Subject: Driverless container carriers for our terminal

We run a port terminal and need 100 battery-driven container carriers a year. They take boxes between the quay cranes and the yard, with no driver and no markers in the ground. We operate and repair them ourselves.

Payload is 65 t: one 20, 40 or 45 ft ISO container, or two 20 ft boxes of up to 32.5 t each. Some boxes have a gooseneck tunnel 1,029 mm wide. Cranes set a box down up to 150 mm off centre, and nobody is there to lock it.

Our lanes and cranes allow 16.5 m of length, 3.5 m of width with the wheels straight, and a container floor no higher than 1.75 m. The paving takes 12.5 t on a wheel with the load evenly placed. Crane rails and settled paving can put a 100 mm step under any one wheel. The carrier must turn on a 10 m radius at its centre, and move into the next lane without swinging its body round.

Please allow for 25 km/h laden, and for starting and parking laden on 5% ramps. On loss of power, or when a stop button is pressed, it must halt within 15 m from 25 km/h, laden or empty, and the box must not slide. It must detect a person anywhere around its outline.

We expect 40 km on a charge, half of it laden. Our charging posts connect by themselves on the right side, 915 mm behind the front end and 760 mm above the ground. They are set for a 616 V battery and give 400 A.

The site has salt air, heavy rain and up to 40 °C. A dead vehicle must be towable without its own power. Our workshop should be able to change a wheel, a battery unit or a controller within half a shift.

**Design reasoning**

**What 65 t asks of the ground**

I allow 24 t for the empty vehicle, so it weighs 89 t laden. Eight wheels carry 89 / 8 = 11.1 t (109 kN) each. Two 20 ft boxes load the frame almost evenly. One 32.5 t box in the middle bends it most.

| Choice | Taken | Alternative | Why it loses |
|---|---|---|---|
| Axles | four | three | (65 + 21) / 6 = 14.3 t a wheel, over 12.5 t |
| Frame | spine 1,000 wide between the wheels | girders above the turning tyres | The tyre's top is at 1,370. With 70 mm of bump travel and a 30 mm seat, 280 mm of depth is left under the 1.75 m limit. The same plates would carry 142 MPa where 400 mm of depth gives 91. |
| Load sharing | a rocking equaliser for each side of an axle pair | a spring at each wheel, fixed to the frame | A 100 mm step lifts the nearer spring seat 74 mm. With 60 mm of static sag, that wheel's 109 kN about doubles. |
| Drive | two axles | one axle | 47 kN of peak pull, but a 5% start needs 54 kN |

**A spine between steered wheels**

At full lock a tyre's inner shoulder comes to about 740 mm from the centre, so everything beside it stays within 700. Two I-girders stand 750 apart, each with a 12 mm web and 250 x 20 flanges. The pair's section modulus is 4.08 million mm³.

The middle box gives 159 kN x 2.34 m = 372 kN·m, or 91 MPa. Doubled for a hard landing, with about 20 MPa for the side cabinets, that is 200 MPa in S355.

**Catching and seating a box**

Eight tapered outriggers carry the side guides. The guides are 2,500 apart at the foot and 2,790 at the top, so they catch a 2,438 box that is 176 mm off. End guides catch a 45 ft box 197 mm off lengthwise.

The box stands on 20 mm bars along the girders, under its floor's load-transfer zones. Each bar has a 10 mm rubber facing: a full stop at 0.25 g needs a grip of 0.25, and painted steel on steel gives only about 0.2, less when wet. Dry rubber gives about 0.6, or 0.6 / 0.25 = 2.4 times the need. Beyond 2,600 from the middle the bars reach out to x 650. If a box lies 31 mm to one side, 104 mm of bar is still under the rail beside a gooseneck tunnel.

**Keeping eight wheels loaded**

Each equaliser has 830 mm arms and swings 5° both ways, so its ends can differ by 145 mm in height. The pivot carries 218 kN, with the unsprung mass counted in. On the 150 mm trunnion, 60 mm from the journal's root, this gives 40 MPa. The two 50 mm bronze bushes see 14.5 MPa.

The equaliser's two 25 mm plates carry 160 MPa at the pivot with their hub left out of the sum. If the second 20 ft box lands hard, its bogie takes 12 + 3 + 58 = 73 t for a moment instead of 44.5, and the plates see about 260 MPa. Gas-over-oil struts join its ends to the axles.

An A-frame takes each axle's driving and braking forces, and a lateral link locates it sideways. The A-frame's arms pass under the motor, so a square post lifts its ball back up. Under a full stop the post carries 52 kN x 0.45 m = 23 kN·m, or about 63 MPa in 160 x 160 x 16 tube.

**Steering each axle by itself**

Independent axles give tight turns and crab travel. Turning a laden axle at standstill needs about 0.7 x 109 kN x 0.14 m x 2 = 21 kN·m, an estimate to test. Two cross-connected 90/45 cylinders at 160 bar push with 178 kN. On 210 mm arms this gives 32 kN·m at 30° of lock.

Four axles at 12°/s take 117 l/min, and the power unit gives 120. Each knuckle turns on two 70 mm kingpins. The lower thrust bearing carries the wheel's 109 kN against a 255 kN static rating.

**Pulling and stopping**

| Per driven axle | Rated | Peak |
|---|---|---|
| Motor | 750 N·m | 1,500 N·m |
| Both wheels, x 3.7 x 6 x 0.96 | 16 kN·m | 32 kN·m |
| Pull at 685 mm radius | 23 kN | 47 kN |

A laden start on 5% needs 44 kN for the slope and about 10 kN for rolling. Two axles peak at 93 kN. Each half shaft then carries 2.8 kN·m, against a rated 3.5.

Without power, seat valves put stored oil on all eight wheel brakes. A load valve piloted by the struts holds the braking to 0.24–0.25 g at any load. Spring-applied brakes on the cardan shafts then hold 97 kN, an 11% slope.

**Materials and processes at 100 a year**

| Pieces | Material | Process | What it asks of the shape |
|---|---|---|---|
| Girders, outriggers, axle beams, knuckles | S355 | laser or flame cut, or sawn, then welded | flat plates; corners cut back at crossing seams; bores and seats machined after welding |
| Fenders, boxes, cabinets, noses | S235, mostly 3–6 mm | laser, brake | few bends, inside radii of 1.5 times the thickness |
| Guide faces | wear steel 450 HB | laser, brake | 40 mm bend radius in 10 mm plate |
| Trunnions, spindles, kingpins | 42CrMo4 | forged, turned, journals or splines hardened, ground | round; ground fillets or run-out grooves |
| Link pins | 42CrMo4 | turned from hexagon bar | the head keeps the bar's flats |
| Bushes | phosphor bronze | turned from cast tube | flanged sleeves |
| Valve blocks | aluminium 6061-T6 | sawn, milled, drilled | straight galleries from both ends |
| Door gaskets | foam | laser | flat, one piece |
| Seat facings | rubber | cut from 10 mm sheet, glued on | plain strips as wide as the bars |

Forging dies serve 400 trunnions, 800 spindles and 1,600 kingpins a year. Knuckles are welded, because a plate outline changes without a new pattern.

Wheels, hubs, reducers, differentials, motors, struts, cylinders, battery packs and most electronics are bought.

**Power, cables and hoses**

Eight packs of 77 V and 32 kWh in series give 616 V and 256 kWh. They stand in side cabinets between the axle pairs. Cables run through windows in the spine's cross plates, tied to rungs. Hoses drop to the axles in free loops that allow for full lock.

Each valve block keeps its own oil store behind a check valve, so a burst supply line doesn't empty it.

**Building and repairing it**

1. Weld the frame, guides, boxes and bumpers, then glue the facings to the seat bars.
2. Fit the equalisers.
3. Build each axle aside and lift it in from below.
4. Fit valve blocks, noses, side cabinets and wiring, then the wheels.

With the door off, a pack slides out on rails once its plugs, coolant couplings, earth lead and two screws are undone. Controllers sit on a plate behind a door. Jacking feet stand at all four corners, and the bumper arms have 60 mm holes for tow shackles. A hand pump releases the brakes of a dead vehicle.

**Check against the brief**

| Target | Verdict |
|---|---|
| 65 t, all box mixes, tunnel boxes | static strength met; on a hard landing about 200 MPa in the spine and 260 in the equaliser plates, against a yield of 345; fatigue isn't shown, and the welds have to be worked out for a number of loadings still to be asked of the buyer |
| Length 16.5 m | met, 15.0 m |
| Width 3.5 m, wheels straight | met, 3.10 m over the lidar shelves |
| Container floor 1.75 m | met, 1.575 m |
| 12.5 t a wheel | met, 11.1 t mean; a driven wheel has about 0.15 t more |
| Box 150 mm off | met, 176 mm across |
| 100 mm step | met; needs 74 mm of the equaliser's 145 |
| 10 m radius, lane change | met; 4.68 / tan 30° + 0.96 = 9.1 m, and crab steering |
| 25 km/h | met, 31 km/h at 122 rpm |
| 5% ramps | met for parking, and for starting while every driven wheel grips; a long climb needs 54 kN against 47 rated, so the motors' heating on the longest ramp has to be worked out, and larger ones fitted if it is too much |
| Halt in 15 m, box stays put | to be tested; 10.2 m at 0.24 g leaves 0.7 s for response, but 12.9 m down a 5% ramp only 0.3 s, so the brakes' response has to be worked out; the box needs a grip of 0.25, and its rubber seats give about 0.6 dry, but their grip in rain isn't known yet |
| Detect people all round | to be tested for a standing person with wheels straight, as one lidar must cover a side nearly 15 m long; missed at lock, and for a person lying below the lidars' plane at about 890 mm |
| 40 km | to be tested; about 190 of 256 kWh (rolling 87, starts 60, auxiliaries 40) |
| Charging post, 616 V, 400 A | met; inlet on the right, 7,500 - 6,585 = 915 mm behind the front end and 760 up; 8 x 77 = 616 V; rated 400 A |
| No driver, no ground markers | to be tested; satellite, inertial, lidar and camera units are fitted, but their accuracy under cranes isn't shown |
| Towing without power | brake release to be tested; missed, as nothing can steer the wheels, and even straight ones can't follow a bend |
| Half-shift repairs; salt, rain, 40 °C | to be tested; the cooling's heat balance at 40 °C has to be worked out first |

Weak spots, all still open:

- Two lidars at opposite corners each watch one side and one end. At full lock a tyre stands about 1,700 mm from the centre and hides part of the view along the side. More lidars must be added, set high and scanning downward in several planes, so that a person lying down is seen and no turned tyre hides anyone; level ones that low would strike the foot of a 5% ramp. Their places have to be worked out from the sight lines at full lock, they need guards, and whether they tell a person from a ramp or a crane rail has to be tested.
- Only a 45 ft box is guided lengthwise. Shorter ones rely on friction, hence the braking limit and the rubber facing on the seat bars. Its grip in rain has to be tested, and it wears; if it can fall below 0.25, lengthwise stops must be added.
- An axle's roll has no stop. Its bearings allow 6°, a step of about 270 mm. The axles need stops that meet before that.
- The differentials are open, so one slipping wheel costs its axle's pull. The other axle's 47 kN can't make the 54 of a laden start on 5%, so locking differentials must be fitted, and the half shafts checked for them.
- Steering needs 24 V, so a completely dead vehicle is towed with its wheels as they stand. A socket at each end must let the tow truck's 24 V run the controls, steering valves and emergency pump, with a hand control in the truck to steer by; how fast that pump can steer has to be worked out, as it limits the towing speed, and so has the way of the front socket's two leads, as the spine has only one cable lane left there.

The model that follows has none of the added lidars, towing sockets, roll stops or locking differentials yet. All hold up its release, and so do all the sums and tests still open above.

design.py (build123d, millimetres) builds the pieces and their assembly, and ends with product, the parts list, where each made piece names the folder of its shop programs. Its other words: bodies: what moves as one, the first standing still; joins: how the copies of a body hold; joints: a tree, each at 0 in the pose drawn; stops: copies that meet at the end of a range; loops: pins that close a linkage; couples: gears, screws, belts and cables; rolls: how it runs on the floor; cables: drawn only; order: each copy with the way it comes from, and how far; show: about six seconds of the product at work; along: threaded on before the wire is fixed; carries: the load of its use; yearly: how many are made in a year; spec: the ratings, loads, sizes and flows of such a product; drives: what moves each axis; tools: tool points with their payload. Part 1 of 6:

FILE: design.py
"""Four-axle, battery-driven container carrier for automated ports (). X runs across, Y along, Z up."""

import math
from contextlib import contextmanager

from build123d import *


# ---------------------------------------------------------------- Main sizes
HALF_WIDTH, HALF_LENGTH = 1480, 7500
BOGIE, AXLE_GAP = 3850, 830  # middle of each axle pair, and from there to its axles
TYRE_R, TYRE_W, HALF_TRACK = 685, 380, 1275
LOCK, ROCK = 30, 5  # steering lock and equaliser swing
PAYLOAD_KG = 65000

# ---------------------------------------------------------------- Frame
DECK, BELLY = 1545, 1145  # top and bottom of the spine
GIRDER_X, FLANGE_W, FLANGE_T, WEB_T = 375, 250, 20, 12
SPINE = GIRDER_X + FLANGE_W / 2
WEB_H, WEB_Z = DECK - BELLY - 2 * FLANGE_T, (DECK + BELLY) / 2
WEB_IN, WEB_OUT = GIRDER_X - WEB_T / 2, GIRDER_X + WEB_T / 2
END, BULKHEAD_T = 7140, 12  # outer face of the bulkheads
GIRDER_END = END - BULKHEAD_T
WEB_HOLE_Y, WEB_HOLE_D = 7020, 90  # cable way
RIB_T, CROSS_T = 10, 20
# Cross plates stand behind every outrigger web, trunnion pad and lateral link, with one more near each end
CROSS_Y = (1385, 1855, BOGIE - AXLE_GAP, 3655, 4045, BOGIE + AXLE_GAP, 5515, 5755, 6880)
ROOT_CROSS_Y = CROSS_Y[:2] + CROSS_Y[6:8]  # these take an outrigger's moment, so they are opened only for cables and hoses
CROSS_WINDOW, LANE_WINDOW, LANE_WINDOW_AT, HOSE_WAY_D, HOSE_WAY_Z = (560, 220), (350, 80), (-110, 1425), 70, 1267
LANE_Z, RUNG, RUNG_DROP = (1440, 1410), (620, 20, 6), 15  # two layers of cables, tied to rungs across the windows
HOSE_LANE_X, HOSE_LANE_Z, HOSE_SLOT, HOSE_SLOT_Z = -262, (1290, 1316, 1337, 1352), (40, 100), 1320  # the long hoses lie one above the other
OUTRIGGER_Y, OUTRIGGER_W = (1620, 5520), 500
OUTRIGGER_ROOT_Z, OUTRIGGER_TIP_Z, OUTRIGGER_KNEE, SOLE_T = 1197, 1310, 1290, 10
OUTER_SOLE_W = 270  # the fender takes the rest of an outer outrigger's width
ROOT_PLATE_W = 240
# Bars under the container's load-transfer zones, ISO 1496-1 annex B; the wide ones reach under the rails of a gooseneck tunnel, 1,029 apart
SEAT, TUNNEL_SEAT, SEAT_IN, SEAT_GAP = (2560, 150, 20), (4240, 250, 20), 400, 20
SEAT_BRACKET_Y = (6060, 6780)  # under the ends of a 40 ft and a 45 ft box
SEAT_RUBBER = 10  # facing on the bars, as a container would slide on painted steel in a full stop
GUIDE_H, GUIDE_BASE, GUIDE_TOP, GUIDE_KNEE, GUIDE_T = 380, 230, 85, 120, 10
END_GUIDE_W, END_GUIDE_X = 240, 370
FENDER_TOP, ARCH_Z, DROP_Z, HOOD_T, FENDER_T = 1525, 1450, 1230, 4, 6
FENDER_Y = dict(drop=225, arch_in=475, arch_out=1290, foot_in=1555, foot_out=1655, top=1425)  # from the bogie's middle
FENDER_LAMP_Y, FENDER_LAMP_Z = (-170, 0, 170), 1360
HANDLE_D, HANDLE_SPAN, HANDLE_RISE, HANDLE_X, HANDLE_Z = 16, 170, 60, 1310, 1380
KEEL_T, KEEL_END, SKIRT_Z = 10, 1985, 270  # the keels carry the side cabinets
KEEL_TOE_R = 200  # a keel runs out into the girder's flange, and its weld's end is ground flush
KEEL_TIE, KEEL_TIE_Y = (80, 5), (-1100, 0, 1100)  # square tube
SHELF, SHELF_Y = (660, 360, 12), (2350, 3330, 4370)  # under the girders: brake, inner and outer steering manifold
GLAND_D, CABLE_WAY_D, DRAIN_D = 20, 130, 20  # bushed holes for one cable and for a bundle, and drains
PANEL_HOLE, PANEL_THREAD = 22.5, 22  # IEC 60947-5-1 mounting hole for buttons, lamps and sensors
SENSOR_PCD, SENSOR_PIN = 52, (4, 5)  # a sensor that is aimed has two M6 screws, and two pins that clock it one way only
SENSOR_PIN_HOLE = 4.1  # takes up the scatter of the pins' distance

# ---------------------------------------------------------------- Ends
END_HALF, END_FLOOR, END_TOP = 1140, 350, 1525
BOX_IN, BOX_TOP, BOX_T = 580, 1010, 6  # corner boxes
BOX_SLOPE = ((6070, END_FLOOR), (5820, 890), (5660, 930), (5610, BOX_TOP))  # the wall toward the tyre: y, z
BOX_COVER, BOX_COVER_AT = (740, 610), (6595, 680)
BOX_SCREWS = (690, 560)
BOX_FLOOR_X, BOX_FLOOR_Y = (730, 990), (6400, 6800)  # screws of the units inside
BOX_HOLE, BOX_DRAIN_Y = (6990, 860), (6150, 7050)  # cable way in the inner wall, and drains in the floor
SUCTION_HOLE, SUCTION_WAY_D = (7030, 440), 50  # the emergency pump's suction hose stays below the oil level
BOX_HANGER, BOX_HANGER_Y = (1100, 160, 195, 10), 6300  # ties a corner box to the girder: length, legs, thickness
AIR_SLOT, AIR_SLOTS, AIR_PITCH, AIR_AT = (10, 350), 19, 35, (6500, 625)  # cooling air comes in through the inner wall
VENT_SLOTS = ((500, 130), (420, 25), (320, -80))  # length, height above the cover's middle
INLET_SCREWS, INLET_AT, SHUTTER, SHUTTER_KNOB = 420, (-10, 80), (380, 200, 60), (36, -120)  # the knob: diameter, place
HATCH, HATCH_AT, HATCH_LAP = (660, 460), (6600, 850), 30  # in the charging box's roof
APRON_COVER, APRON_COVER_AT, APRON_SCREWS = (830, 290), (-40, 520), (780, 240)
SOCKET_WINDOW, SOCKET_AT, SOCKET_PITCH = (195, 110), (-712, 590), 95
APRON_STOP = (-530, 595)
JACK_TIP, JACK_LOW, JACK_SHOULDER, JACK_TOP, JACK_W, JACK_T = 1440, 325, 505, 810, 160, 10
JACK_FOOT = (300, 300, 20)
BUMPER_Z, BUMPER_H, BUMPER_T, BUMPER_DEPTH = 415, 180, 6, 130
BUMPER_BEND, BUMPER_TIP, BUMPER_SWEEP, BUMPER_ARM_X, BUMPER_ARM_T = 1220, 1470, 90, 1000, 20
EDGE_T, EDGE_H, EDGE_SCREW_X = 30, 160, (-1100, -400, 400, 1100)  # pressure-sensitive strip
EDGE_SLOT_L, FLANGE_BOLT = 16, (13, 8, 18, 1.5)  # the strip's bolts sit in slots; their heads, EN 1665: across flats, height, flange and its rim
EDGE_CABLE_X, APRON_GLAND_Z = 200, 460  # its cable
NOSE_T, NOSE_FRAME_T, NOSE_LIP_Z = 3, 10, 700
NOSE = dict(top=(1115, 0, 1520), brow=(522, 145, 1497), band_top=(840, 262, 1255), band_low=(840, 262, 1200),
            chin=(522, 222, 738), corner=(1115, 0, 738))  # corners: x, depth from the frame, z
NOSE_SCREWS = ((1060, 1120), (1060, 1440), (400, 775))
LAMP_SLOT, LAMP_PITCH, LAMP_STAGGER = (230, 20), 52, 38
STOP_ON_CHEEK, LAMPS_ON_CHEEK, LAMP_SLANT = (200, 110), (285, 160), 66
CAMERA_X, CAMERA_DEPTH, CAMERA_PLATE = 135, 105, (120, 420, 6)
ARM_D, ARM_WALL, ARM_R = 34, 6.5, 100  # antenna arm
ANTENNA_ARM = ((0, 0, 0), (130, 0, 0), (875, 235, 110), (875, 235, 255))
ANTENNA_ARM_AT, ARM_HOLE_X, ARM_HOLE_D = (END_GUIDE_X + END_GUIDE_W / 2, 7080, 1585), 50, 16
# Two lidars stand out past opposite corners, so that each looks along one side and across one end. X runs out from the box, Y from the bulkhead
LIDAR_AT, LIDAR_Z, LIDAR_SHELF_R, LIDAR_ROOT, LIDAR_STAY = (350, 200), 835, 62, (150, 10), (310, 150, 20)
LIDAR_CABLE = (70, -60, 50)  # where its cable passes the shelf and the wall: out, along and up
REFLECTOR_AT = (5890, 945)
TRAY_X, TRAY_H, TRAY_FOOT, TRAY_T, END_TRAY_L = 1200, 120, 110, 6, 1470
TRAY_POST, TRAY_RAIL = 20, 16
NODE, NODE_SCREWS, SOCKET_GRID, END_NODE_Z, BOGIE_NODE_Z = (240, 90, 45), 270, 28, 1000, 1200

# ---------------------------------------------------------------- Side cabinets
CAB_BACK, CAB_FRONT, CAB_T, CAB_BACK_T = SPINE + KEEL_T, 1472, 3, 6
DOOR_T, DOOR_LAP, DOOR_VENT_D = 3, 25, 16
GASKET_T, DOOR_GAP = 6, 4  # the foam is squeezed by a third
DOOR_RIB, DOOR_RIB_R, DOOR_RIB_PLAY = (4, 30), 20, 4  # a flat bar on edge keeps a door flat against its gasket
SHOULDER_D, WELD_NUT_HOLE = 12, 8  # the door screws' shoulders set the gap; flanged nuts ISO 21670 M6
DOOR_HOOK, DOOR_HOOK_AT, DOOR_TILT = (40, 6, 14), (850, -11), 3.5  # the wide door hangs on its sill while it is screwed on
ENTRY, ENTRY_SCREWS = (180, 150, 22), (150, 80)  # split frames on the keels seal and grip the tall cabinets' cables
# length, height, door centres and widths, door bottom and top, bolts along and up, cable hole, battery packs
CABINETS = {
    "tall": dict(l=840, top=1170, doors=((0, 790),), low=330, high=1100, bolt_y=(-255, 255), bolt_z=(450, 1020), hole=(0, 1040)),
    "narrow": dict(l=410, top=1150, doors=((0, 370),), low=330, high=1100, bolt_y=(-120, 120), bolt_z=(620, 900), hole=(-120, 1040)),
    "long": dict(l=2725, top=935, doors=((-965, 650), (-302, 595), (302, 595), (965, 650)), low=310, high=850,
                 bolt_y=(-1250, -680, -45, 45, 680, 1250), bolt_z=(420, 700), hole=(-640, 850), packs=(-965, -302, 302, 965)),
    "short": dict(l=2380, top=935, doors=((0, 2280),), low=310, high=880,
                  bolt_y=(-1100, -595, -45, 45, 595, 1100), bolt_z=(420, 700), hole=(-550, 850), packs=(-825, -275, 275, 825)),
}
CABINET_AT = {1: (("tall", -1630), ("long", 172), ("narrow", 1760)), -1: (("tall", -1630), ("short", 0), ("tall", 1630))}
DRIP_RAIL, DRIP_RAIL_Z = (2700, 20, 6), 920  # along the battery bay, over its doors
DOOR_SCREW_IN, DOOR_SCREW_UP, SILL, LATCH_IN = 100, 30, 50, 80
PANEL_X, PANEL_W, PANEL_T, PANEL_Z = 1150, 640, 8, (388, 1068)  # mounting plate in a tall cabinet; it comes out through the door
PANEL_POST, PANEL_POST_Y, PANEL_SCREW_Z = (40, 12), 300, (420, 1035)
PANEL_COLUMNS, PANEL_ROWS = (-250, -50, 50, 250), (450, 572, 694, 816, 938, 1034)
BOARD, BOARD_HOLES, BOARD_AT, SPACER_H = (140, 100, 1.6), (130, 90), (150, PANEL_ROWS[4]), 12
BOARD_PLUGS = dict(supply=(-48, 38), controller=(-36, -38), outputs=(36, -38), valves=(36, 38))
# A pack slides in over the sill on two rails, until its rear lugs are under their hooks; two screws hold its front lugs
PACK, PACK_X, PACK_GROOVE, PACK_LUG, PACK_RECESS = (840, 520, 440), 985, 10, (32, 50, 20), (140, 240)
RAIL, RAIL_GAUGE, PACK_SCREW_X = (930, 100, 25), 400, 437
PACK_SOCKETS = dict(power=(180, 250), coolant=(130, 310), signal=(80, 370))  # touch-proof plugs and dry-break couplings in the recess: across, up
GUSSET, BEARER = (900, 440, 6), (945, 40, 15)  # between the packs, and under the units on the roof
EARTH_AT, BAY_EARTH_Z, PACK_EARTH = (100, 1000), 820, (0, 300)  # earth bars on the near keel and in each bay, and a pack's stud
EARTH_BAR, EARTH_SCREWS, EARTH_PITCH = (220, 30, 6), 190, 26
BUFFER, BUFFER_X, BUFFER_LID = (330, 180, 280), (760, 1190), 15  # 12 V batteries, BCI group GC12; the posts stand above the lid
BUFFER_TRAY, BUFFER_PLAY, CLAMP_BAR, CLAMP_RODS, CLAMP_ROD_L = (820, 270, 12), 0.5, (40, 260, 8), 226, 290  # the play is over the group's largest case
PDU, PDU_AT = (540, 460, 430), (830, -500)
CHILLER, CHILLER_AT, CHILLER_HOOD = (460, 1560, 250), (870, 700), (330, 375)
MID_TRAY_X, MID_TRAY_H, MID_TRAYS = 1250, 165, ((570, -465), (1060, 840))  # length, middle
END_WALL_TRAY = (860, 70, 1045)  # length, height, level
KEEL_HOLE, KEEL_WINDOW = (-400, 1060), (620, 100)  # behind the distribution unit

# ---------------------------------------------------------------- Suspension, all
PIN_D, GRIP, CLEVIS_T, CLEVIS_R = 50, 100, 25, 65  # every link joint has the same pin
BALL_W, BALL_D, BALL_NECK, RACE_D, RACE_W = 50, 66, 56, 75, 28  # spherical bearing GE50, ISO 12240-1, with its spacer rings
RACE_SEAT, RACE_SHOULDER, BALL_TILT, LINK_SWING = RACE_D - 0.06, 68, 6, 10  # pressed in to a shoulder; the bearing's own tilt, and its turn on the pin
FORK = BALL_W + 0.6  # welded forks leave the ball some play
FORK_GRIP = FORK + 2 * CLEVIS_T
APEX_EYE_R, APEX_EYE_T, APEX_SHOULDER_T = 74, 60, 2.5
RETAINER, RETAINER_PCD = (128, RACE_SHOULDER, 6), 104  # the apex race takes thrust both ways, so a ring holds it on its shoulder
PIN_THREAD, PIN_L, PIN_HEAD = 48, 130, (60, 12)  # the head is a hexagon
RELIEF_DEPTH, RELIEF_FLAT, RELIEF_L, RELIEF_R = 1, 2, 5, 0.8  # under the head of each hardened pin
EYE_T, EYE_R, EYE_L = 35, 60, 130
ROD_END_THREAD, ROD_END_NECK, ROD_END_L = 45, 78, 185  # ISO 12240-4, size 50
JAM_NUT, SLEEVE, SLEEVE_AT = (70, 18), (70, 65), 140  # across flats and length; a right and a left thread set each link's length
STRUT_X, STRUT_LOW = 600, 210
PAD, TRUNNION_PCD, TRUNNION_D = (400, 50), 235, 150
TRUNNION_FILLET, BUSH_MOUTH = 3, 3.5  # at the journal's shoulder, and the bush's chamfer that clears it
TRUNNION_FLANGE, TRUNNION_COLLAR, SPIGOT_D, SPIGOT_L = (280, 30), (190, 12.5), 100, 15
HUB_D, HUB_W, HUB_BORE, BUSH_FLANGE, BUSH_L = 210, 110, 170, (190, 5), 50
BUSH_PRESS, BUSH_CLOSE = 0.09, 0.1  # interference, and what the bore is left larger for closing in
NIPPLE_D, GREASE_D = 10, 9  # grease nipples M10 x 1, DIN 71412
CAP_T, CAP_PCD = 15, 90
EQUALISER_TOP, EQUALISER_BELLY, EQUALISER_FLAT, EQUALISER_END = 150, 190, 150, 70
STOP_T, STOP_Z, STOP_NECK, STOP_NOSE, STOP_DEPTH = 60, 1185, 540, 670, 135  # takes a bogie's load on a flat tyre
APEX_Y, APEX_Z = -1200, 280  # the A-frame's ball, from the axle's middle; it is nearly level with the lateral link, so roll doesn't steer the axle
A_ARM, A_ARM_ROOT, A_ARM_TIP_X, APEX_PLATE = (80, 140, 10), (520, 100), 55, (230, 220, 25)
A_ARM_Z, APEX_POST, APEX_CAP_T = -280, (160, 16), 25  # the arms run under the motor, and a square tube rises from their tips to the ball
SADDLE_T = 20
HANGER_BAR, HANGER_T = (800, 160, 50), 50
LINK_AXLE_X, LINK_RISE, LINK_DROP, LINK_TUBE = -350, 190, 100, (76, 10)  # the link's ends, over the beam and under the girder

# ---------------------------------------------------------------- Axles, all
KINGPIN_X, KINGPIN_D, KINGPIN_FLANGE, KINGPIN_PCD = 960, 70, (154, 20), 126
GREASE_AT, GREASE_Z, MAGNET_H = 20, -90, 20  # a kingpin's grease way, and the angle sensor's target
BEAM, BEAM_WALL, BEAM_R, BEAM_END, BEAM_CAP_T = 200, 16, 24, 840, 20
AXLE_LUG, KING_BUSH_D, KING_BUSH_L, KING_BUSH_FLANGE, GREASE_GROOVE = (280, 140, 60), 80, 65, (95, 4.5), (5, 1)
THRUST, KING_SEAL_D, KING_CAP = (70, 95, 14.5), 106, (70.2, 8)  # needle thrust bearing AXK 7095 with its two washers; the seal round it; the cap in the bush's end
FACING, FACING_PLAY = 2.5, 4  # the seats of kingpins, spindles, calipers and trunnions are milled after welding
KNUCKLE_T, KNUCKLE_FACE, KNUCKLE_W, KNUCKLE_NOSE = 50, 140, 400, 85
KNUCKLE_CHEEK_Y, KNUCKLE_CHEEK_T, CHEEK_DEPTH, CHEEK_REACH = 140, 25, 60, 130  # gussets between the plate and both lugs
LUG_FACE = BEAM / 2 + AXLE_LUG[2] - FACING
SHIM = (70, 90, 1)  # shims DIN 988 set the end play
KNUCKLE_GAP = LUG_FACE + KING_BUSH_FLANGE[1] + THRUST[2] + SHIM[2] - FACING  # the inner faces of a knuckle's lugs
KNUCKLE_BACK = KNUCKLE_FACE + FACING - KNUCKLE_T
CYLINDER_ARM, TIE_ARM, ACKERMANN, TIE_TUBE = 210, 340, 40, (60, 10)
CYLINDER_X, CYLINDER_BORE, CYLINDER_ROD, STROKE = 300, 90, 45, 230
CYLINDER_Z, TIE_Z = BALL_W / 2 - KNUCKLE_GAP, -KNUCKLE_GAP - KNUCKLE_T - BALL_W / 2
ANCHOR_L, ANCHOR_OFFSET, ANCHOR_Z = 220, 40, -BEAM / 2 - FORK_GRIP / 2
BANJO_H, BANJO_FLAT, BANJO_END, BANJO_WEB_T, BANJO_CHORD_T = 440, 140, 245, 25, 20  # a driven beam swells round its differential
DIFF_D, DIFF_BACK, DIFF_FLANGE, DIFF_SCREWS = 320, 146, (404, 15), (366, 12)  # the differential's pilot, flange and screws
CARRIER_D, CARRIER_T, CARRIER_STOCK, CARRIER_EARS = 410, 23, 2, (480, 100)
SHAFT_D, SHAFT_PLUNGE, DIFF_RATIO, HUB_RATIO = 50, 5, 3.7, 6  # a half shaft slides in its side gear's spline
MOTOR_Y, MOTOR_L, MOTOR_R, MOTOR_FOOT_X, MOTOR_FOOT_Y = -600, 400, 180, 210, (-660, -940)
MOTOR_PLATE_Y, MOTOR_PLATE_T = (-330, -1000), 25
PARK_DISC, PARK_Y, PARK_BOLT_Y = (350, 24), -400, 45
SENSOR_BOLT_X, SENSOR_BOLT_Y, SENSOR_RISE = -230, 35, 146
# Along the wheel's axis, from the kingpin
SPINDLE_FLANGE, SPINDLE_PCD, SHAFT_WAY = (270, 25), 225, 64
NEEDLES, SHAFT_SEAL_AT = (60, 72, 25, 140), 127  # the stub shaft's bearing: bore, outside, width, place
SEAL_D, SEAL_AT, INNER_BEARING, OUTER_BEARING = 150, 190, (130, 200, 45, 205), (110, 170, 38, 322)  # bore, outside, width, place
ROOT_FILLET, CONE_FILLET, CONE_CORNER = 10, 2, 2.5  # at the spindle's flange and behind the inner cone, whose corner clears it, ISO 355
THREAD_END, NECK_D, NECK_R, SPINDLE_END = 381, 90, 1.5, 422
SPLINE_MODULE, SPLINE_TEETH, SPLINE_L = 2.5, 40, 22  # holds the reducer's ring gear; the hob runs out in the neck behind it
DISC_AT, DISC_D, DISC_T, CALIPER_X, CALIPER_BOLTS = 200, 480, 40, 175, (-81, -27, 27, 81)
WHEEL_FACE, WHEEL_DISC_T, WHEEL_PCD, STUDS, PILOT_D = 330, 15, 425, 12, 300
HUB_STEP, HUB_END, CAP_SCREWS, DRUM_SCREWS, DRUM_DOWELS = 350, 390, (200, 6), (276, 18), (276, 6, 30)  # circle, count, first angle
DRUM_PILOT, DOWEL, WHEEL_NUT = (250, 16), (12, 30), (36, 29, 50, 7)  # a wheel nut: across flats, height, and its captive washer
CAP_D, CAP_END, DRUM_D, DRUM_END = 230, 433, 296, 510
RIM_D, RIM_FLANGE_D, RIM_W = 610, 730, 260

# ---------------------------------------------------------------- Hydraulic manifold, all
MANIFOLD, MANIFOLD_X, MANIFOLD_BOLTS = (100, 340, 98), 170, (39, 150)
VALVE_Y, VALVE_PT, VALVE_AB, VALVE_H, SANDWICH_H = -80, 10.4, 8.75, 42, 40  # ISO 4401-03 face
BRAKE_STACK = ("Tow valve", "Parking valve", "Load valve", "Emergency valve", "Brake valve")  # from the block upward
STACK_STUD_L, STACK_STUD_IN = 220, 8
VALVE_SCREWS = ((-15.5, 21.45), (15.5, 21.45), (-16.25, -19.05), (16.25, -19.05))
GALLERY_D, GALLERY_X, LINE_Z, STORE_Z, WORK_PORT_Z = 14, 16, 22, 58, 77
PORT_DEPTH, PORT_FACE_D, PORT_FACE = 16, 28, 1  # ports M22, M18 and M14 x 1.5 seal on a spot face, ISO 9974-1
ACCUMULATOR_Y, ACCUMULATOR_WELL, CARTRIDGE_Y, CAVITY_DEPTH = 125, (48, 14), 28, 50
ACCUMULATOR_D, ACCUMULATOR_H = 170, 306  # 3.5 l, over its gas valve
COLLAR_D, COLLAR_W, COLLAR_T, COLLAR_Z = 176, 220, 8, 1420  # steadies an accumulator from the girder
PROXIMITY_X = -150

EDGE_BREAK = 0.4  # cut edges that lie open to the hand are ground off at 45 degrees before painting
FIXTURE_D = 6.6  # holes by which wide plates are screwed down on the mill
CLEAR = {3: 3.4, 5: 5.5, 6: 6.6, 8: 9, 10: 11, 12: 13.5, 16: 17.5, 20: 22, 24: 26}  # clearance holes, ISO 273
PITCH = {3: 0.5, 5: 0.8, 6: 1, 8: 1.25, 10: 1.5, 12: 1.75, 16: 2, 20: 2.5, 24: 3}
X, Y, Z = Vector(1, 0, 0), Vector(0, 1, 0), Vector(0, 0, 1)
BASE = (Align.CENTER, Align.CENTER, Align.MIN)
SIDES = (1, -1)


# ================================================================ Sketch helpers
def outline(*points):
    return Polygon(*points, align=None)


def both_ways(*half):
    """A closed outline from its right half, symmetric about the sketch's Y axis."""
    points = [*half, *[(-x, y) for x, y in reversed(half)]]
    return outline(*points)


def folds(line, t, r):
    """For each corner of a folded sheet, whose metal lies left of line: the two ends of its bend on that face, and the bend's centre."""
    points, out = [Vector(*p) for p in line], []
    for a, b, c in zip(points, points[1:], points[2:]):
        d, e = (b - a).normalized(), (c - b).normalized()
        turn = math.atan2(d.cross(e).Z, d.dot(e))
        radius = r + t if turn > 0 else r
        back = radius * math.tan(abs(turn) / 2)
        out.append((b - d * back, b + e * back, b - d * back + Z.cross(d) * math.copysign(radius, turn)))
    return out


def bend_section(start, end, centre, t, left):
    """The metal of one bend, in section."""
    radius = (start - centre).length
    other = radius - t if left else radius + t
    rays = [(start - centre).normalized(), (start + end - centre * 2).normalized(), (end - centre).normalized()]
    return [[centre + ray * size for ray in rays] for size in (radius, other)]


def strip(line, t, r):
    """Section of a folded sheet t thick with inside radius r; the metal lies to the left of line."""
    points = [Vector(*p) for p in line]
    first, last = Z.cross(points[1] - points[0]).normalized() * t, Z.cross(points[-1] - points[-2]).normalized() * t
    ends, edges = [points[0], points[0] + first], [Edge.make_line(points[0], points[0] + first), Edge.make_line(points[-1], points[-1] + last)]
    for (start, end, centre), before in zip(folds(line, t, r), points):
        for k, arc in enumerate(bend_section(start, end, centre, t, (start - before).cross(centre - start).Z > 0)):
            edges += [Edge.make_line(ends[k], arc[0]), Edge.make_three_point_arc(*arc)]
            ends[k] = arc[2]
    edges += [Edge.make_line(ends[0], points[-1]), Edge.make_line(ends[1], points[-1] + last)]
    face = Face(Wire(edges))
    return face if face.normal_at().Z > 0 else -face


def holes(d, *places):
    """Round holes in the open sketch."""
    with Locations(*places):
        Circle(d / 2, mode=Mode.SUBTRACT)


def window(w, h, r, *places):
    with Locations(*places):
        RectangleRounded(w, h, r, mode=Mode.SUBTRACT)


def grid(w, h, at=(0, 0)):
    return [(at[0] + i * w / 2, at[1] + j * h / 2) for i in SIDES for j in SIDES]


def ring(pcd, count, start=0):
    return [(pcd / 2 * math.cos(a), pcd / 2 * math.sin(a)) for a in (math.radians(start + 360 * k / count) for k in range(count))]


SENSOR_SCREWS, SENSOR_PINS = ring(SENSOR_PCD, 2), ring(SENSOR_PCD, 3, 60)[::2]


def sensor_holes(x, y):
    """In the open sketch: for an aimed sensor's cable, screws and pins."""
    holes(PANEL_HOLE, (x, y))
    for d, places in ((CLEAR[6], SENSOR_SCREWS), (SENSOR_PIN_HOLE, SENSOR_PINS)):
        holes(d, *[(x + dx, y + dy) for dx, dy in places])


def bore(d, mouth, way, depth):
    """A blind or through hole in the open part."""
    with Locations(Plane(mouth, z_dir=way)):
        Cylinder(d / 2, depth, align=BASE, mode=Mode.SUBTRACT)


def boss(d, foot, way, length):
    with Locations(Plane(foot, z_dir=way)):
        Cylinder(d / 2, length, align=BASE)


def block(x, y, z, mode=Mode.ADD):
    """A box between the given bounds in the open part."""
    with Locations((sum(x) / 2, sum(y) / 2, sum(z) / 2)):
        Box(abs(x[1] - x[0]), abs(y[1] - y[0]), abs(z[1] - z[0]), mode=mode)


def break_edges(plate, size, vent_d=0):
    """In the open part: a flat plate's outline, openings and vents, on both faces. Holes that something fills stay as cut."""
    if size:
        chamfer(plate.edges().filter_by(Plane.XY).filter_by(lambda e: not e.is_closed or math.isclose(2 * e.radius, vent_d)), size)


def break_folded_edges(sheet, t, size, free=lambda middle: True):
    """The same for a folded sheet t thick. free tells its open edges from those in a weld seam, which stay square."""
    across = lambda edge: math.isclose(edge.length, t)
    cuts = sheet.faces().filter_by(lambda face: any(map(across, face.edges())))
    if size:
        chamfer(cuts.edges().filter_by(lambda e: not across(e) and not e.is_closed and free(e @ 0.5)), size)


# ================================================================ Frame: welded S355. Plates lie in XY, about their mid-plane.
def make_girder_web():
    with BuildPart() as web:
        with BuildSketch():
            Rectangle(2 * GIRDER_END, WEB_H)
            holes(WEB_HOLE_D, (WEB_HOLE_Y, 0), (-WEB_HOLE_Y, 0))
        extrude(amount=WEB_T / 2, both=True)
    return web.part


def make_girder_flange():
    """Its edges stay square: fenders, outriggers, seats and keels are welded along them."""
    with BuildPart() as flange:
        Box(2 * GIRDER_END, FLANGE_W, FLANGE_T)
    return flange.part


def make_cross_plate():
    with BuildPart() as plate:
        with BuildSketch() as sketch:
            Rectangle(2 * WEB_IN, WEB_H)
            chamfer(sketch.vertices(), 20)  # clears the girder's seams
            window(*CROSS_WINDOW, 50, (0, 10))
            holes(8, *[(x, BOGIE_NODE_Z - WEB_Z) for x in (-NODE_SCREWS / 2, NODE_SCREWS / 2)])
        extrude(amount=CROSS_T / 2, both=True)
    return plate.part


def make_root_cross_plate():
    with BuildPart() as plate:
        with BuildSketch() as sketch:
            Rectangle(2 * WEB_IN, WEB_H)
            chamfer(sketch.vertices(), 20)
            window(*LANE_WINDOW, 30, (LANE_WINDOW_AT[0], LANE_WINDOW_AT[1] - WEB_Z))
            holes(HOSE_WAY_D, (MANIFOLD_X, HOSE_WAY_Z - WEB_Z))
            window(*HOSE_SLOT, 18, (HOSE_LANE_X, HOSE_SLOT_Z - WEB_Z))
        extrude(amount=CROSS_T / 2, both=True)
    return plate.part


def make_cable_rung():
    with BuildPart() as rung:
        Box(*RUNG)
    return rung.part


def make_root_plate():
    with BuildPart() as plate:
        Box(ROOT_PLATE_W, WEB_H, RIB_T)
    return plate.part


def make_pad_rib():
    with BuildPart() as rib:
        Box(SPINE - PAD[1] - WEB_OUT, WEB_H, RIB_T)
    return rib.part


PAD_FACE_D = TRUNNION_FLANGE[0] + FACING_PLAY


def make_trunnion_pad(facing=FACING):
    with BuildPart() as pad:
        with BuildSketch():
            Rectangle(PAD[0], WEB_H)
            holes(SPIGOT_D, (0, 0))
            holes(20, *ring(TRUNNION_PCD, 8, 22.5))
            holes(FIXTURE_D, *grid(PAD[0] - 100, WEB_H - 80))
        extrude(amount=PAD[1] / 2, both=True)
        if facing:
            bore(PAD_FACE_D, (0, 0, PAD[1] / 2), -Z, facing)
    return pad.part


def make_equaliser_stop():
    """A rib between the flanges that wraps round the lower one; its nose lies under the equaliser. X runs outward, Y up."""
    top, floor, heel = DECK - FLANGE_T, BELLY + FLANGE_T, BELLY - 1
    with BuildPart() as stop:
        with BuildSketch() as sketch:
            outline((WEB_OUT, floor + 20), (WEB_OUT + 20, floor), (SPINE + 1, floor), (SPINE + 1, heel), (WEB_IN, heel), (WEB_IN, heel - 30),
                    (STOP_NECK, STOP_Z - STOP_DEPTH), (STOP_NOSE, STOP_Z - STOP_DEPTH / 2), (STOP_NOSE, STOP_Z), (STOP_NECK, STOP_Z), (STOP_NECK, WEB_Z),
                    (SPINE - 10, top), (WEB_OUT + 20, top), (WEB_OUT, top - 20))
            fillet(sketch.vertices().sort_by_distance((STOP_NECK, STOP_Z, 0))[0], 8)
        extrude(amount=STOP_T / 2, both=True)
    return stop.part


# An outrigger's pieces have their origin on the deck, at the vehicle's side.
TIP_DEPTH = DECK - OUTRIGGER_TIP_Z
SOLE_LINE = ((SPINE + 10 - HALF_WIDTH, OUTRIGGER_ROOT_Z - DECK), (OUTRIGGER_KNEE - HALF_WIDTH, SOLE_T - TIP_DEPTH), (-RIB_T, SOLE_T - TIP_DEPTH))


def make_outrigger_web():
    root, floor = WEB_OUT - HALF_WIDTH, BELLY + FLANGE_T - DECK
    with BuildPart() as web:
        with BuildSketch():
            outline((root, floor + 20), (root + 20, floor), (SPINE - HALF_WIDTH, floor), (SPINE - HALF_WIDTH, SOLE_LINE[0][1]), *SOLE_LINE,
                    (-RIB_T, -FLANGE_T), (root + 20, -FLANGE_T), (root, -FLANGE_T - 20))
        extrude(amount=RIB_T / 2, both=True)
    return web.part


def make_outrigger_sole(width, edge=EDGE_BREAK):
    with BuildPart() as sole:
        with BuildSketch():
            add(strip(SOLE_LINE[::-1], SOLE_T, 2.5 * SOLE_T))
        extrude(amount=width / 2, both=True)
        break_folded_edges(sole, SOLE_T, edge, lambda p: abs(p.Z) > width / 2 - SOLE_T)  # both sides
    return sole.part


def make_inner_outrigger_sole(edge=EDGE_BREAK):
    return make_outrigger_sole(OUTRIGGER_W, edge=edge)


def make_outer_outrigger_sole(edge=EDGE_BREAK):
    return make_outrigger_sole(OUTER_SOLE_W, edge=edge)


def make_outrigger_top(edge=EDGE_BREAK):
    with BuildPart() as top:
        Box(HALF_WIDTH - SPINE, OUTRIGGER_W, FLANGE_T, align=(Align.MAX, Align.CENTER, Align.CENTER))
        break_edges(top, edge)
    return top.part


def make_inner_outrigger_cap(edge=EDGE_BREAK):
    with BuildPart() as cap:
        with BuildSketch():
            both_ways((OUTRIGGER_W / 2, -TIP_DEPTH), (OUTRIGGER_W / 2, -FLANGE_T))
        extrude(amount=RIB_T / 2, both=True)
        break_edges(cap, edge)
    return cap.part


def fender_slope(z):
    """How far from the bogie's middle the fender's sloping end is at that height."""
    return FENDER_Y["top"] + (FENDER_Y["foot_out"] - FENDER_Y["top"]) * (FENDER_TOP - z) / (FENDER_TOP - BELLY)


def make_outer_outrigger_cap(edge=EDGE_BREAK):
    near = BOGIE - OUTRIGGER_Y[1]  # it follows the fender's slope, and is welded to its side
    with BuildPart() as cap:
        with BuildSketch():
            outline((near + fender_slope(OUTRIGGER_TIP_Z), -TIP_DEPTH), (OUTRIGGER_W / 2, -TIP_DEPTH), (OUTRIGGER_W / 2, -FLANGE_T), (near + fender_slope(FENDER_TOP), -FLANGE_T))
        extrude(amount=RIB_T / 2, both=True)
        break_edges(cap, edge)
    return cap.part


def make_seat():
    """High enough to keep the container's side rails and corner castings clear of the outriggers."""
    with BuildPart() as seat:
        Box(*SEAT)
    return seat.part


def make_tunnel_seat():
    with BuildPart() as seat:
        Box(*TUNNEL_SEAT)
    return seat.part


def make_seat_facing():
    with BuildPart() as facing:
        Box(*SEAT[:2], SEAT_RUBBER)
    return facing.part


def make_tunnel_seat_facing():
    with BuildPart() as facing:
        Box(*TUNNEL_SEAT[:2], SEAT_RUBBER)
    return facing.part


def make_seat_bracket():
    """Carries a tunnel seat's overhang from the web. X runs outward, Y up."""
    top, floor, reach = DECK - FLANGE_T, BELLY + FLANGE_T, SEAT_IN + TUNNEL_SEAT[1] - 10
    with BuildPart() as bracket:
        with BuildSketch():
            outline((WEB_OUT, floor + 20), (WEB_OUT + 20, floor), (SPINE - 10, floor), (reach, top - 20), (reach, DECK), (SPINE + 1, DECK), (SPINE + 1, top),
                    (WEB_OUT + 20, top), (WEB_OUT, top - 20))
        extrude(amount=RIB_T / 2, both=True)
    return bracket.part


# A guide's pieces have their origin at the foot of its back; the container is toward -X.
def make_guide_cheek(edge=EDGE_BREAK):
    with BuildPart() as cheek:
        with BuildSketch() as sketch:
            outline((0, 0), (0, GUIDE_H), (-GUIDE_TOP, GUIDE_H), (-GUIDE_BASE, GUIDE_KNEE), (-GUIDE_BASE, 0))
            fillet(sketch.vertices().filter_by(lambda v: v.Y > 0), 20)
        extrude(amount=GUIDE_T / 2, both=True)
        break_edges(cheek, edge)
    return cheek.part


def make_guide_back(width):
    slope = Vector(GUIDE_BASE - GUIDE_TOP, GUIDE_H - GUIDE_KNEE).normalized()
    with BuildPart() as back:
        with BuildSketch():
            add(strip(((0, 0), (0, GUIDE_H), (GUIDE_T * slope.Y - GUIDE_TOP, GUIDE_H)), GUIDE_T, 1.5 * GUIDE_T))
        extrude(amount=width / 2 - GUIDE_T, both=True)
    return back.part


def make_guide_face(width):
    """The wear plate that leads the container in."""
    with BuildPart() as face:
        with BuildSketch():
            add(strip(((-GUIDE_TOP, GUIDE_H), (-GUIDE_BASE, GUIDE_KNEE), (-GUIDE_BASE, 0)), GUIDE_T, 4 * GUIDE_T))
        extrude(amount=width / 2 - GUIDE_T, both=True)
    return face.part


def make_side_guide_back():
    return make_guide_back(OUTRIGGER_W)


def make_side_guide_face():
    return make_guide_face(OUTRIGGER_W)


def make_end_guide_back():
    return make_guide_back(END_GUIDE_W)


def make_end_guide_face():
    return make_guide_face(END_GUIDE_W)


def make_fender_hood(edge=EDGE_BREAK):
    top, foot, drop = FENDER_Y["top"], FENDER_Y["foot_out"], BELLY - FENDER_TOP
    with BuildPart() as hood:
        with BuildSketch():
            add(strip(((foot, drop), (top, 0), (-top, 0), (-foot, drop)), HOOD_T, 1.5 * HOOD_T))
        extrude(amount=(HALF_WIDTH - FENDER_T - SPINE) / 2, both=True)
        break_folded_edges(hood, HOOD_T, edge, lambda p: p.Y < drop + HOOD_T)  # both feet
    return hood.part


def make_fender_side(edge=EDGE_BREAK):
    y, arch, foot, drop = FENDER_Y, ARCH_Z - FENDER_TOP, BELLY - FENDER_TOP, DROP_Z - FENDER_TOP
    with BuildPart() as side:
        with BuildSketch():
            both_ways((y["drop"], drop), (y["arch_in"], arch), (y["arch_out"], arch), (y["foot_in"], foot), (y["foot_out"], foot), (y["top"], 0))
            holes(PANEL_HOLE, *[(at, FENDER_LAMP_Z - FENDER_TOP) for at in FENDER_LAMP_Y])
        extrude(amount=FENDER_T / 2, both=True)
        break_edges(side, edge)
    return side.part


HANDLE_LINE = ((-HANDLE_SPAN / 2, 0, 0), (-HANDLE_SPAN / 2, 0, HANDLE_RISE), (HANDLE_SPAN / 2, 0, HANDLE_RISE), (HANDLE_SPAN / 2, 0, 0))
HANDLE_R = 1.5 * HANDLE_D


def make_grab_handle():
    with BuildPart() as handle:
        with BuildLine() as path:
            FilletPolyline(*HANDLE_LINE, radius=HANDLE_R)
        with BuildSketch(Plane(HANDLE_LINE[0], z_dir=Z)):
            Circle(HANDLE_D / 2)
        sweep(path=path.wire())
    return handle.part


def make_keel(side, edge=EDGE_BREAK):
    """Origin at its lower edge, at mid-length."""
    belly, toe = BELLY - SKIRT_Z, KEEL_END + KEEL_TOE_R
    with BuildPart() as keel:
        with BuildSketch():
            both_ways((KEEL_END, 0), (KEEL_END, belly - KEEL_TOE_R), (toe, belly - KEEL_TOE_R), (toe, belly + FLANGE_T / 2))
            holes(2 * KEEL_TOE_R, *[(s * toe, belly - KEEL_TOE_R) for s in SIDES])
            for kind, y in CABINET_AT[side]:
                cab = CABINETS[kind]
                holes(10, *[(y + along, z - SKIRT_Z) for along in cab["bolt_y"] for z in cab["bolt_z"]])
                holes(CABLE_WAY_D, way := (y + cab["hole"][0], cab["hole"][1] - SKIRT_Z))
                if kind == "tall":
                    holes(8, *grid(*ENTRY_SCREWS, way))
                if "packs" in cab:
                    holes(10, *[(y + s * EARTH_SCREWS / 2, BAY_EARTH_Z - SKIRT_Z) for s in SIDES])
            if side > 0:
                window(*KEEL_WINDOW, 40, (KEEL_HOLE[0], KEEL_HOLE[1] - SKIRT_Z))
                holes(10, *[(EARTH_AT[0] + s * EARTH_SCREWS / 2, EARTH_AT[1] - SKIRT_Z) for s in SIDES])
        extrude(amount=KEEL_T / 2, both=True)
        break_edges(keel, edge)
    return keel.part


def make_near_keel(edge=EDGE_BREAK):
    return make_keel(1, edge=edge)


def make_far_keel(edge=EDGE_BREAK):
    return make_keel(-1, edge=edge)


def make_keel_tie():
    size, wall = KEEL_TIE
    with BuildPart() as tie:
        with BuildSketch():
            RectangleRounded(size, size, 2 * wall)
            RectangleRounded(size - 2 * wall, size - 2 * wall, wall, mode=Mode.SUBTRACT)
        extrude(amount=SPINE, both=True)
    return tie.part


def make_valve_shelf():
    with BuildPart() as shelf:
        with BuildSketch():
            Rectangle(SHELF[0], SHELF[1])
            holes(10, *grid(2 * MANIFOLD_BOLTS[0], 2 * MANIFOLD_BOLTS[1], (MANIFOLD_X, 0)))
            holes(PANEL_HOLE, (PROXIMITY_X, 0))
            window(110, 200, 40, (0, VALVE_Y / 2))  # hoses drop to the axle here
        extrude(amount=SHELF[2] / 2, both=True)
    return shelf.part


def make_accumulator_collar():
    with BuildPart() as collar:
        with BuildSketch():
            Circle(COLLAR_W / 2)
            Rectangle(WEB_IN - MANIFOLD_X + GALLERY_X, COLLAR_W, align=(Align.MIN, Align.CENTER))
            holes(COLLAR_D, (0, 0))
        extrude(amount=COLLAR_T / 2, both=True)
    return collar.part


HANGER_H = BELLY - HANGER_BAR[2] - TYRE_R - APEX_Z


def make_hanger_plate():
    """Hangs from the hanger bar, and takes the apex pin. Origin on the pin."""
    with BuildPart() as plate:
        with BuildSketch():
            both_ways((CLEVIS_R, 0), (APEX_EYE_R, HANGER_H))
            Circle(CLEVIS_R)
            holes(PIN_D, (0, 0))
        extrude(amount=HANGER_T / 2, both=True)
    return plate.part


def make_hanger_bar():
    """Spans the girders from web to web."""
    with BuildPart() as bar:
        Box(*HANGER_BAR)
    return bar.part


def make_clevis(height, base):
    """A lug whose pin hole is at the origin, standing on a base below it."""
    with BuildPart() as lug:
        with BuildSketch():
            both_ways((base / 2, -height), (CLEVIS_R, 0))
            Circle(CLEVIS_R)
            holes(PIN_D, (0, 0))
        extrude(amount=CLEVIS_T / 2, both=True)
    return lug.part


def make_strut_clevis():
    return make_clevis(STRUT_LOW - BEAM / 2, 2 * CLEVIS_R + 10)


def make_link_clevis():
    return make_clevis(LINK_RISE, 2 * CLEVIS_R + 16)


def make_frame_clevis():
    return make_clevis(LINK_DROP, 2 * CLEVIS_R + 16)


def make_anchor_clevis():
    """Its foot, under the beam, is set outward to clear the banjo."""
    r, beam = CLEVIS_R, BEAM / 2 - CYLINDER_ARM
    with BuildPart() as lug:
        with BuildSketch():
            outline((ANCHOR_OFFSET - r, -ANCHOR_L), (ANCHOR_OFFSET + r, -ANCHOR_L), (ANCHOR_OFFSET + r, beam), (r, -50), (r, 0), (-r, 0), (-r, -40), (ANCHOR_OFFSET - r, beam + 5))
            Circle(r)
            holes(PIN_D, (0, 0))
        extrude(amount=CLEVIS_T / 2, both=True)
    return lug.part


# ================================================================ Ends. X runs to the right as one faces the end; Y is the height above the floor.
BUMPER_FACE = HALF_LENGTH - EDGE_T
BUMPER_LINE = ((-BUMPER_TIP, -BUMPER_SWEEP), (-BUMPER_BEND, 0), (BUMPER_BEND, 0), (BUMPER_TIP, -BUMPER_SWEEP))


def make_bulkhead(edge=EDGE_BREAK):
    with BuildPart() as bulkhead:
        with BuildSketch():
            both_ways((END_HALF, JACK_LOW), (END_HALF, END_TOP), (SPINE, END_TOP), (SPINE, DECK))
            holes(CABLE_WAY_D, (0, WEB_Z))
            holes(CLEAR[10], *[(s * x, z) for x, z in NOSE_SCREWS for s in SIDES])
            holes(8, *[(s * NODE_SCREWS / 2, END_NODE_Z) for s in SIDES], *grid(*APRON_SCREWS, APRON_COVER_AT))
            holes(PANEL_HOLE, APRON_STOP)
            window(APRON_SCREWS[0] - 60, APRON_SCREWS[1] - 50, 30, APRON_COVER_AT)
            window(*SOCKET_WINDOW, 8, SOCKET_AT)
        extrude(amount=BULKHEAD_T / 2, both=True)
        break_edges(bulkhead, edge)
    return bulkhead.part


def make_apron_cover(edge=EDGE_BREAK):
    with BuildPart() as cover:
        with BuildSketch():
            RectangleRounded(*APRON_COVER, 8)
            holes(CLEAR[8], *grid(*APRON_SCREWS))
            holes(GLAND_D, (EDGE_CABLE_X - APRON_COVER_AT[0], APRON_GLAND_Z - APRON_COVER_AT[1]))
        extrude(amount=DOOR_T / 2, both=True)
        break_edges(cover, edge)
    return cover.part


def make_socket_plate():
    with BuildPart() as plate:
        with BuildSketch():
            Rectangle(SOCKET_WINDOW[0] + 24, SOCKET_WINDOW[1] + 24)
            holes(PANEL_HOLE, *[(s * SOCKET_PITCH / 2, 0) for s in SIDES])
        extrude(amount=BOX_T / 2, both=True)
    return plate.part


def box_outline():
    """A corner box from the side: X runs toward the bulkhead, which is at 0."""
    return outline((0, END_FLOOR), (0, BOX_TOP - BOX_T), *[(y - GIRDER_END, min(z, BOX_TOP - BOX_T)) for y, z in reversed(BOX_SLOPE)])

def make_box_outer_wall(edge=EDGE_BREAK):
    at = (BOX_COVER_AT[0] - GIRDER_END, BOX_COVER_AT[1])
    with BuildPart() as wall:
        with BuildSketch():
            box_outline()
            window(BOX_SCREWS[0] - 40, BOX_SCREWS[1] - 40, 25, at)
            holes(6, *grid(*BOX_SCREWS, at))
            holes(GLAND_D, (BULKHEAD_T + LIDAR_CABLE[1], LIDAR_Z + LIDAR_CABLE[2]))
        extrude(amount=BOX_T / 2, both=True)
        break_edges(wall, edge)
    return wall.part


def make_box_inner_wall(edge=EDGE_BREAK):
    with BuildPart() as wall:
        with BuildSketch():
            box_outline()
            holes(CABLE_WAY_D, (BOX_HOLE[0] - GIRDER_END, BOX_HOLE[1]))
            holes(SUCTION_WAY_D, (SUCTION_HOLE[0] - GIRDER_END, SUCTION_HOLE[1]))
            with Locations((AIR_AT[0] - GIRDER_END, AIR_AT[1])), GridLocations(AIR_PITCH, 0, AIR_SLOTS, 1):
                RectangleRounded(*AIR_SLOT, 3, mode=Mode.SUBTRACT)
        extrude(amount=BOX_T / 2, both=True)
        break_edges(wall, edge)
    return wall.part


def make_box_hanger():
    """Origin at its heel; one leg lies under the girder, the other on the box's inner wall."""
    length, across, down, t = BOX_HANGER
    with BuildPart() as hanger:
        with BuildSketch():
            add(strip(((0, -down), (0, 0), (-across, 0)), t, 1.5 * t))
        extrude(amount=length / 2, both=True)
    return hanger.part


BOX_W, BOX_MID = END_HALF - BOX_IN, (END_HALF + BOX_IN) / 2


def make_box_floor():
    """The floor and the wall that slopes over the tyre, in one."""
    line = [(y - GIRDER_END, z) for y, z in BOX_SLOPE]
    last = Vector(*line[-1]) + (Vector(*line[-2]) - Vector(*line[-1])).normalized() * 11.5  # ends under the roof
    with BuildPart() as floor:
        with BuildSketch():
            add(strip(((last.X, last.Y), *line[-2::-1], (0, END_FLOOR)), BOX_T, 1.5 * BOX_T))
        extrude(amount=BOX_W / 2 - BOX_T, both=True)
        for x in BOX_FLOOR_X:
            for y in BOX_FLOOR_Y:
                bore(CLEAR[12], (y - GIRDER_END, END_FLOOR, x - BOX_MID), Y, BOX_T)
        for y in BOX_DRAIN_Y:
            bore(DRAIN_D, (y - GIRDER_END, END_FLOOR, 0), Y, BOX_T)
    return floor.part


HATCH_SCREWS = [(k * (HATCH[0] - 120) / 2, s * (HATCH[1] - HATCH_LAP) / 2) for k in (-1, 0, 1) for s in SIDES]
HATCH_WAY = (HATCH[0] - 2 * HATCH_LAP, HATCH[1] - 2 * HATCH_LAP, 20)


def make_box_roof(hatch=False, edge=EDGE_BREAK):
    along, across = HATCH_AT[0] - GIRDER_END, HATCH_AT[1] - BOX_MID
    with BuildPart() as roof:
        with BuildSketch():
            Rectangle(GIRDER_END - BOX_SLOPE[-1][0], BOX_W, align=(Align.MAX, Align.CENTER))
            if hatch:
                window(*HATCH_WAY, (along, across))
                holes(6, *[(along + x, across + y) for x, y in HATCH_SCREWS])
        extrude(amount=BOX_T / 2, both=True)
        break_edges(roof, edge)
    return roof.part


def make_hatch_roof(edge=EDGE_BREAK):
    return make_box_roof(hatch=True, edge=edge)


def make_hatch(edge=EDGE_BREAK):
    with BuildPart() as hatch:
        with BuildSketch():
            RectangleRounded(*HATCH, 10)
            holes(SHOULDER_D + 1, *HATCH_SCREWS)
        extrude(amount=DOOR_T / 2, both=True)
        break_edges(hatch, edge)
    return hatch.part


def make_hatch_gasket():
    with BuildPart() as gasket:
        with BuildSketch():
            RectangleRounded(*HATCH, 10)
            window(*HATCH_WAY, (0, 0))
            holes(SHOULDER_D, *HATCH_SCREWS)
        extrude(amount=GASKET_T / 2, both=True)
    return gasket.part


def make_box_cover(kind, edge=EDGE_BREAK):
    with BuildPart() as cover:
        with BuildSketch():
            RectangleRounded(*BOX_COVER, 10)
            if kind == "vented":
                for length, z in VENT_SLOTS:
                    window(length, 50, 10, (BOX_SCREWS[0] / 2 - 40 - length / 2, z))
            if kind == "inlet":
                holes(WELD_NUT_HOLE, *[(INLET_AT[0] + s * INLET_SCREWS / 2, INLET_AT[1]) for s in SIDES])
                holes(70, INLET_AT)
                holes(PANEL_HOLE, (0, -110))
            else:
                holes(CLEAR[6], *grid(*BOX_SCREWS))
        extrude(amount=DOOR_T / 2, both=True)
        break_edges(cover, edge)
    return cover.part


def make_plain_cover(edge=EDGE_BREAK):
    return make_box_cover("plain", edge=edge)


def make_vented_cover(edge=EDGE_BREAK):
    return make_box_cover("vented", edge=edge)


def make_inlet_cover(edge=EDGE_BREAK):
    """Welded on, as the charging inlet's fixed wall."""
    return make_box_cover("inlet", edge=edge)


JACK_LINE = ((JACK_TIP - END_HALF, JACK_LOW), (JACK_TIP - END_HALF, JACK_SHOULDER), (8, JACK_TOP - 8))


def make_jack_cheek(edge=EDGE_BREAK):
    with BuildPart() as cheek:
        with BuildSketch():
            outline((0, JACK_LOW), *JACK_LINE[:2], (0, JACK_TOP))
            with BuildSketch(mode=Mode.SUBTRACT) as eye:  # towing and lashing eye
                outline((25, JACK_SHOULDER + 15), (195, JACK_SHOULDER + 15), (25, JACK_SHOULDER + 188))
                fillet(eye.vertices(), 12)
        extrude(amount=JACK_T / 2, both=True)
        break_edges(cheek, edge)
    return cheek.part


def make_jack_cover():
    with BuildPart() as cover:
        with BuildSketch():
            add(strip(JACK_LINE, JACK_T, 1.5 * JACK_T))
        extrude(amount=JACK_W / 2 - JACK_T, both=True)
    return cover.part


def make_jack_foot(edge=EDGE_BREAK):
    with BuildPart() as foot:
        with BuildSketch():
            RectangleRounded(JACK_FOOT[0], JACK_FOOT[1], 20)
        extrude(amount=JACK_FOOT[2] / 2, both=True)
        break_edges(foot, edge)
    return foot.part


def make_bumper_face():
    """Seen from above: +Y points away from the vehicle."""
    with BuildPart() as face:
        with BuildSketch():
            add(strip(BUMPER_LINE[::-1], BUMPER_T, 2.5 * BUMPER_T))
        extrude(amount=BUMPER_H / 2 - BUMPER_T, both=True)
        with BuildSketch(Plane.XZ):
            with Locations(*[(x, 0) for x in EDGE_SCREW_X]):
                SlotOverall(EDGE_SLOT_L, CLEAR[8])
        extrude(amount=BUMPER_T, mode=Mode.SUBTRACT)
        for s in SIDES:
            bore(GLAND_D, (s * EDGE_CABLE_X, 0, 0), -Y, BUMPER_T)
    return face.part


def make_bumper_flange(edge=EDGE_BREAK):
    with BuildPart() as flange:
        with BuildSketch():
            both_ways((BUMPER_BEND, -BUMPER_DEPTH), (BUMPER_TIP - 30, -BUMPER_DEPTH - BUMPER_SWEEP + 20),
                      (BUMPER_TIP + 10, -BUMPER_SWEEP + 15), (BUMPER_BEND, 20))
        extrude(amount=BUMPER_T / 2, both=True)
        break_edges(flange, edge)
    return flange.part


def make_bumper_arm():
    with BuildPart() as arm:
        with BuildSketch():
            Rectangle(BUMPER_FACE - BUMPER_T - END, BUMPER_H - 2 * BUMPER_T, align=(Align.MIN, Align.CENTER))
            holes(60, (100, 0))  # takes a tow shackle
        extrude(amount=BUMPER_ARM_T / 2, both=True)
    return arm.part


def make_tray(length, height, rail, edge=EDGE_BREAK):
    """A cable tray: a foot and a railing, folded along Z."""
    count = max(round(length / 205), 1)
    pitch = (length - TRAY_POST) / count
    with BuildPart() as tray:
        with BuildSketch():
            add(strip(((-TRAY_FOOT, 0), (0, 0), (0, height)), TRAY_T, 1.5 * TRAY_T))
        extrude(amount=length / 2, both=True)
        with BuildSketch(Plane.YZ.offset(-TRAY_T)):
            with Locations((height - TRAY_RAIL - rail / 2, 0)), GridLocations(0, pitch, 1, count):
                RectangleRounded(rail, pitch - TRAY_POST, 5)
            if height > TRAY_H:
                with Locations((52, 0)), GridLocations(0, pitch, 1, count):
                    RectangleRounded(36, pitch - 30, 5)
        extrude(amount=TRAY_T, mode=Mode.SUBTRACT)
        break_folded_edges(tray, TRAY_T, edge)
    return tray.part
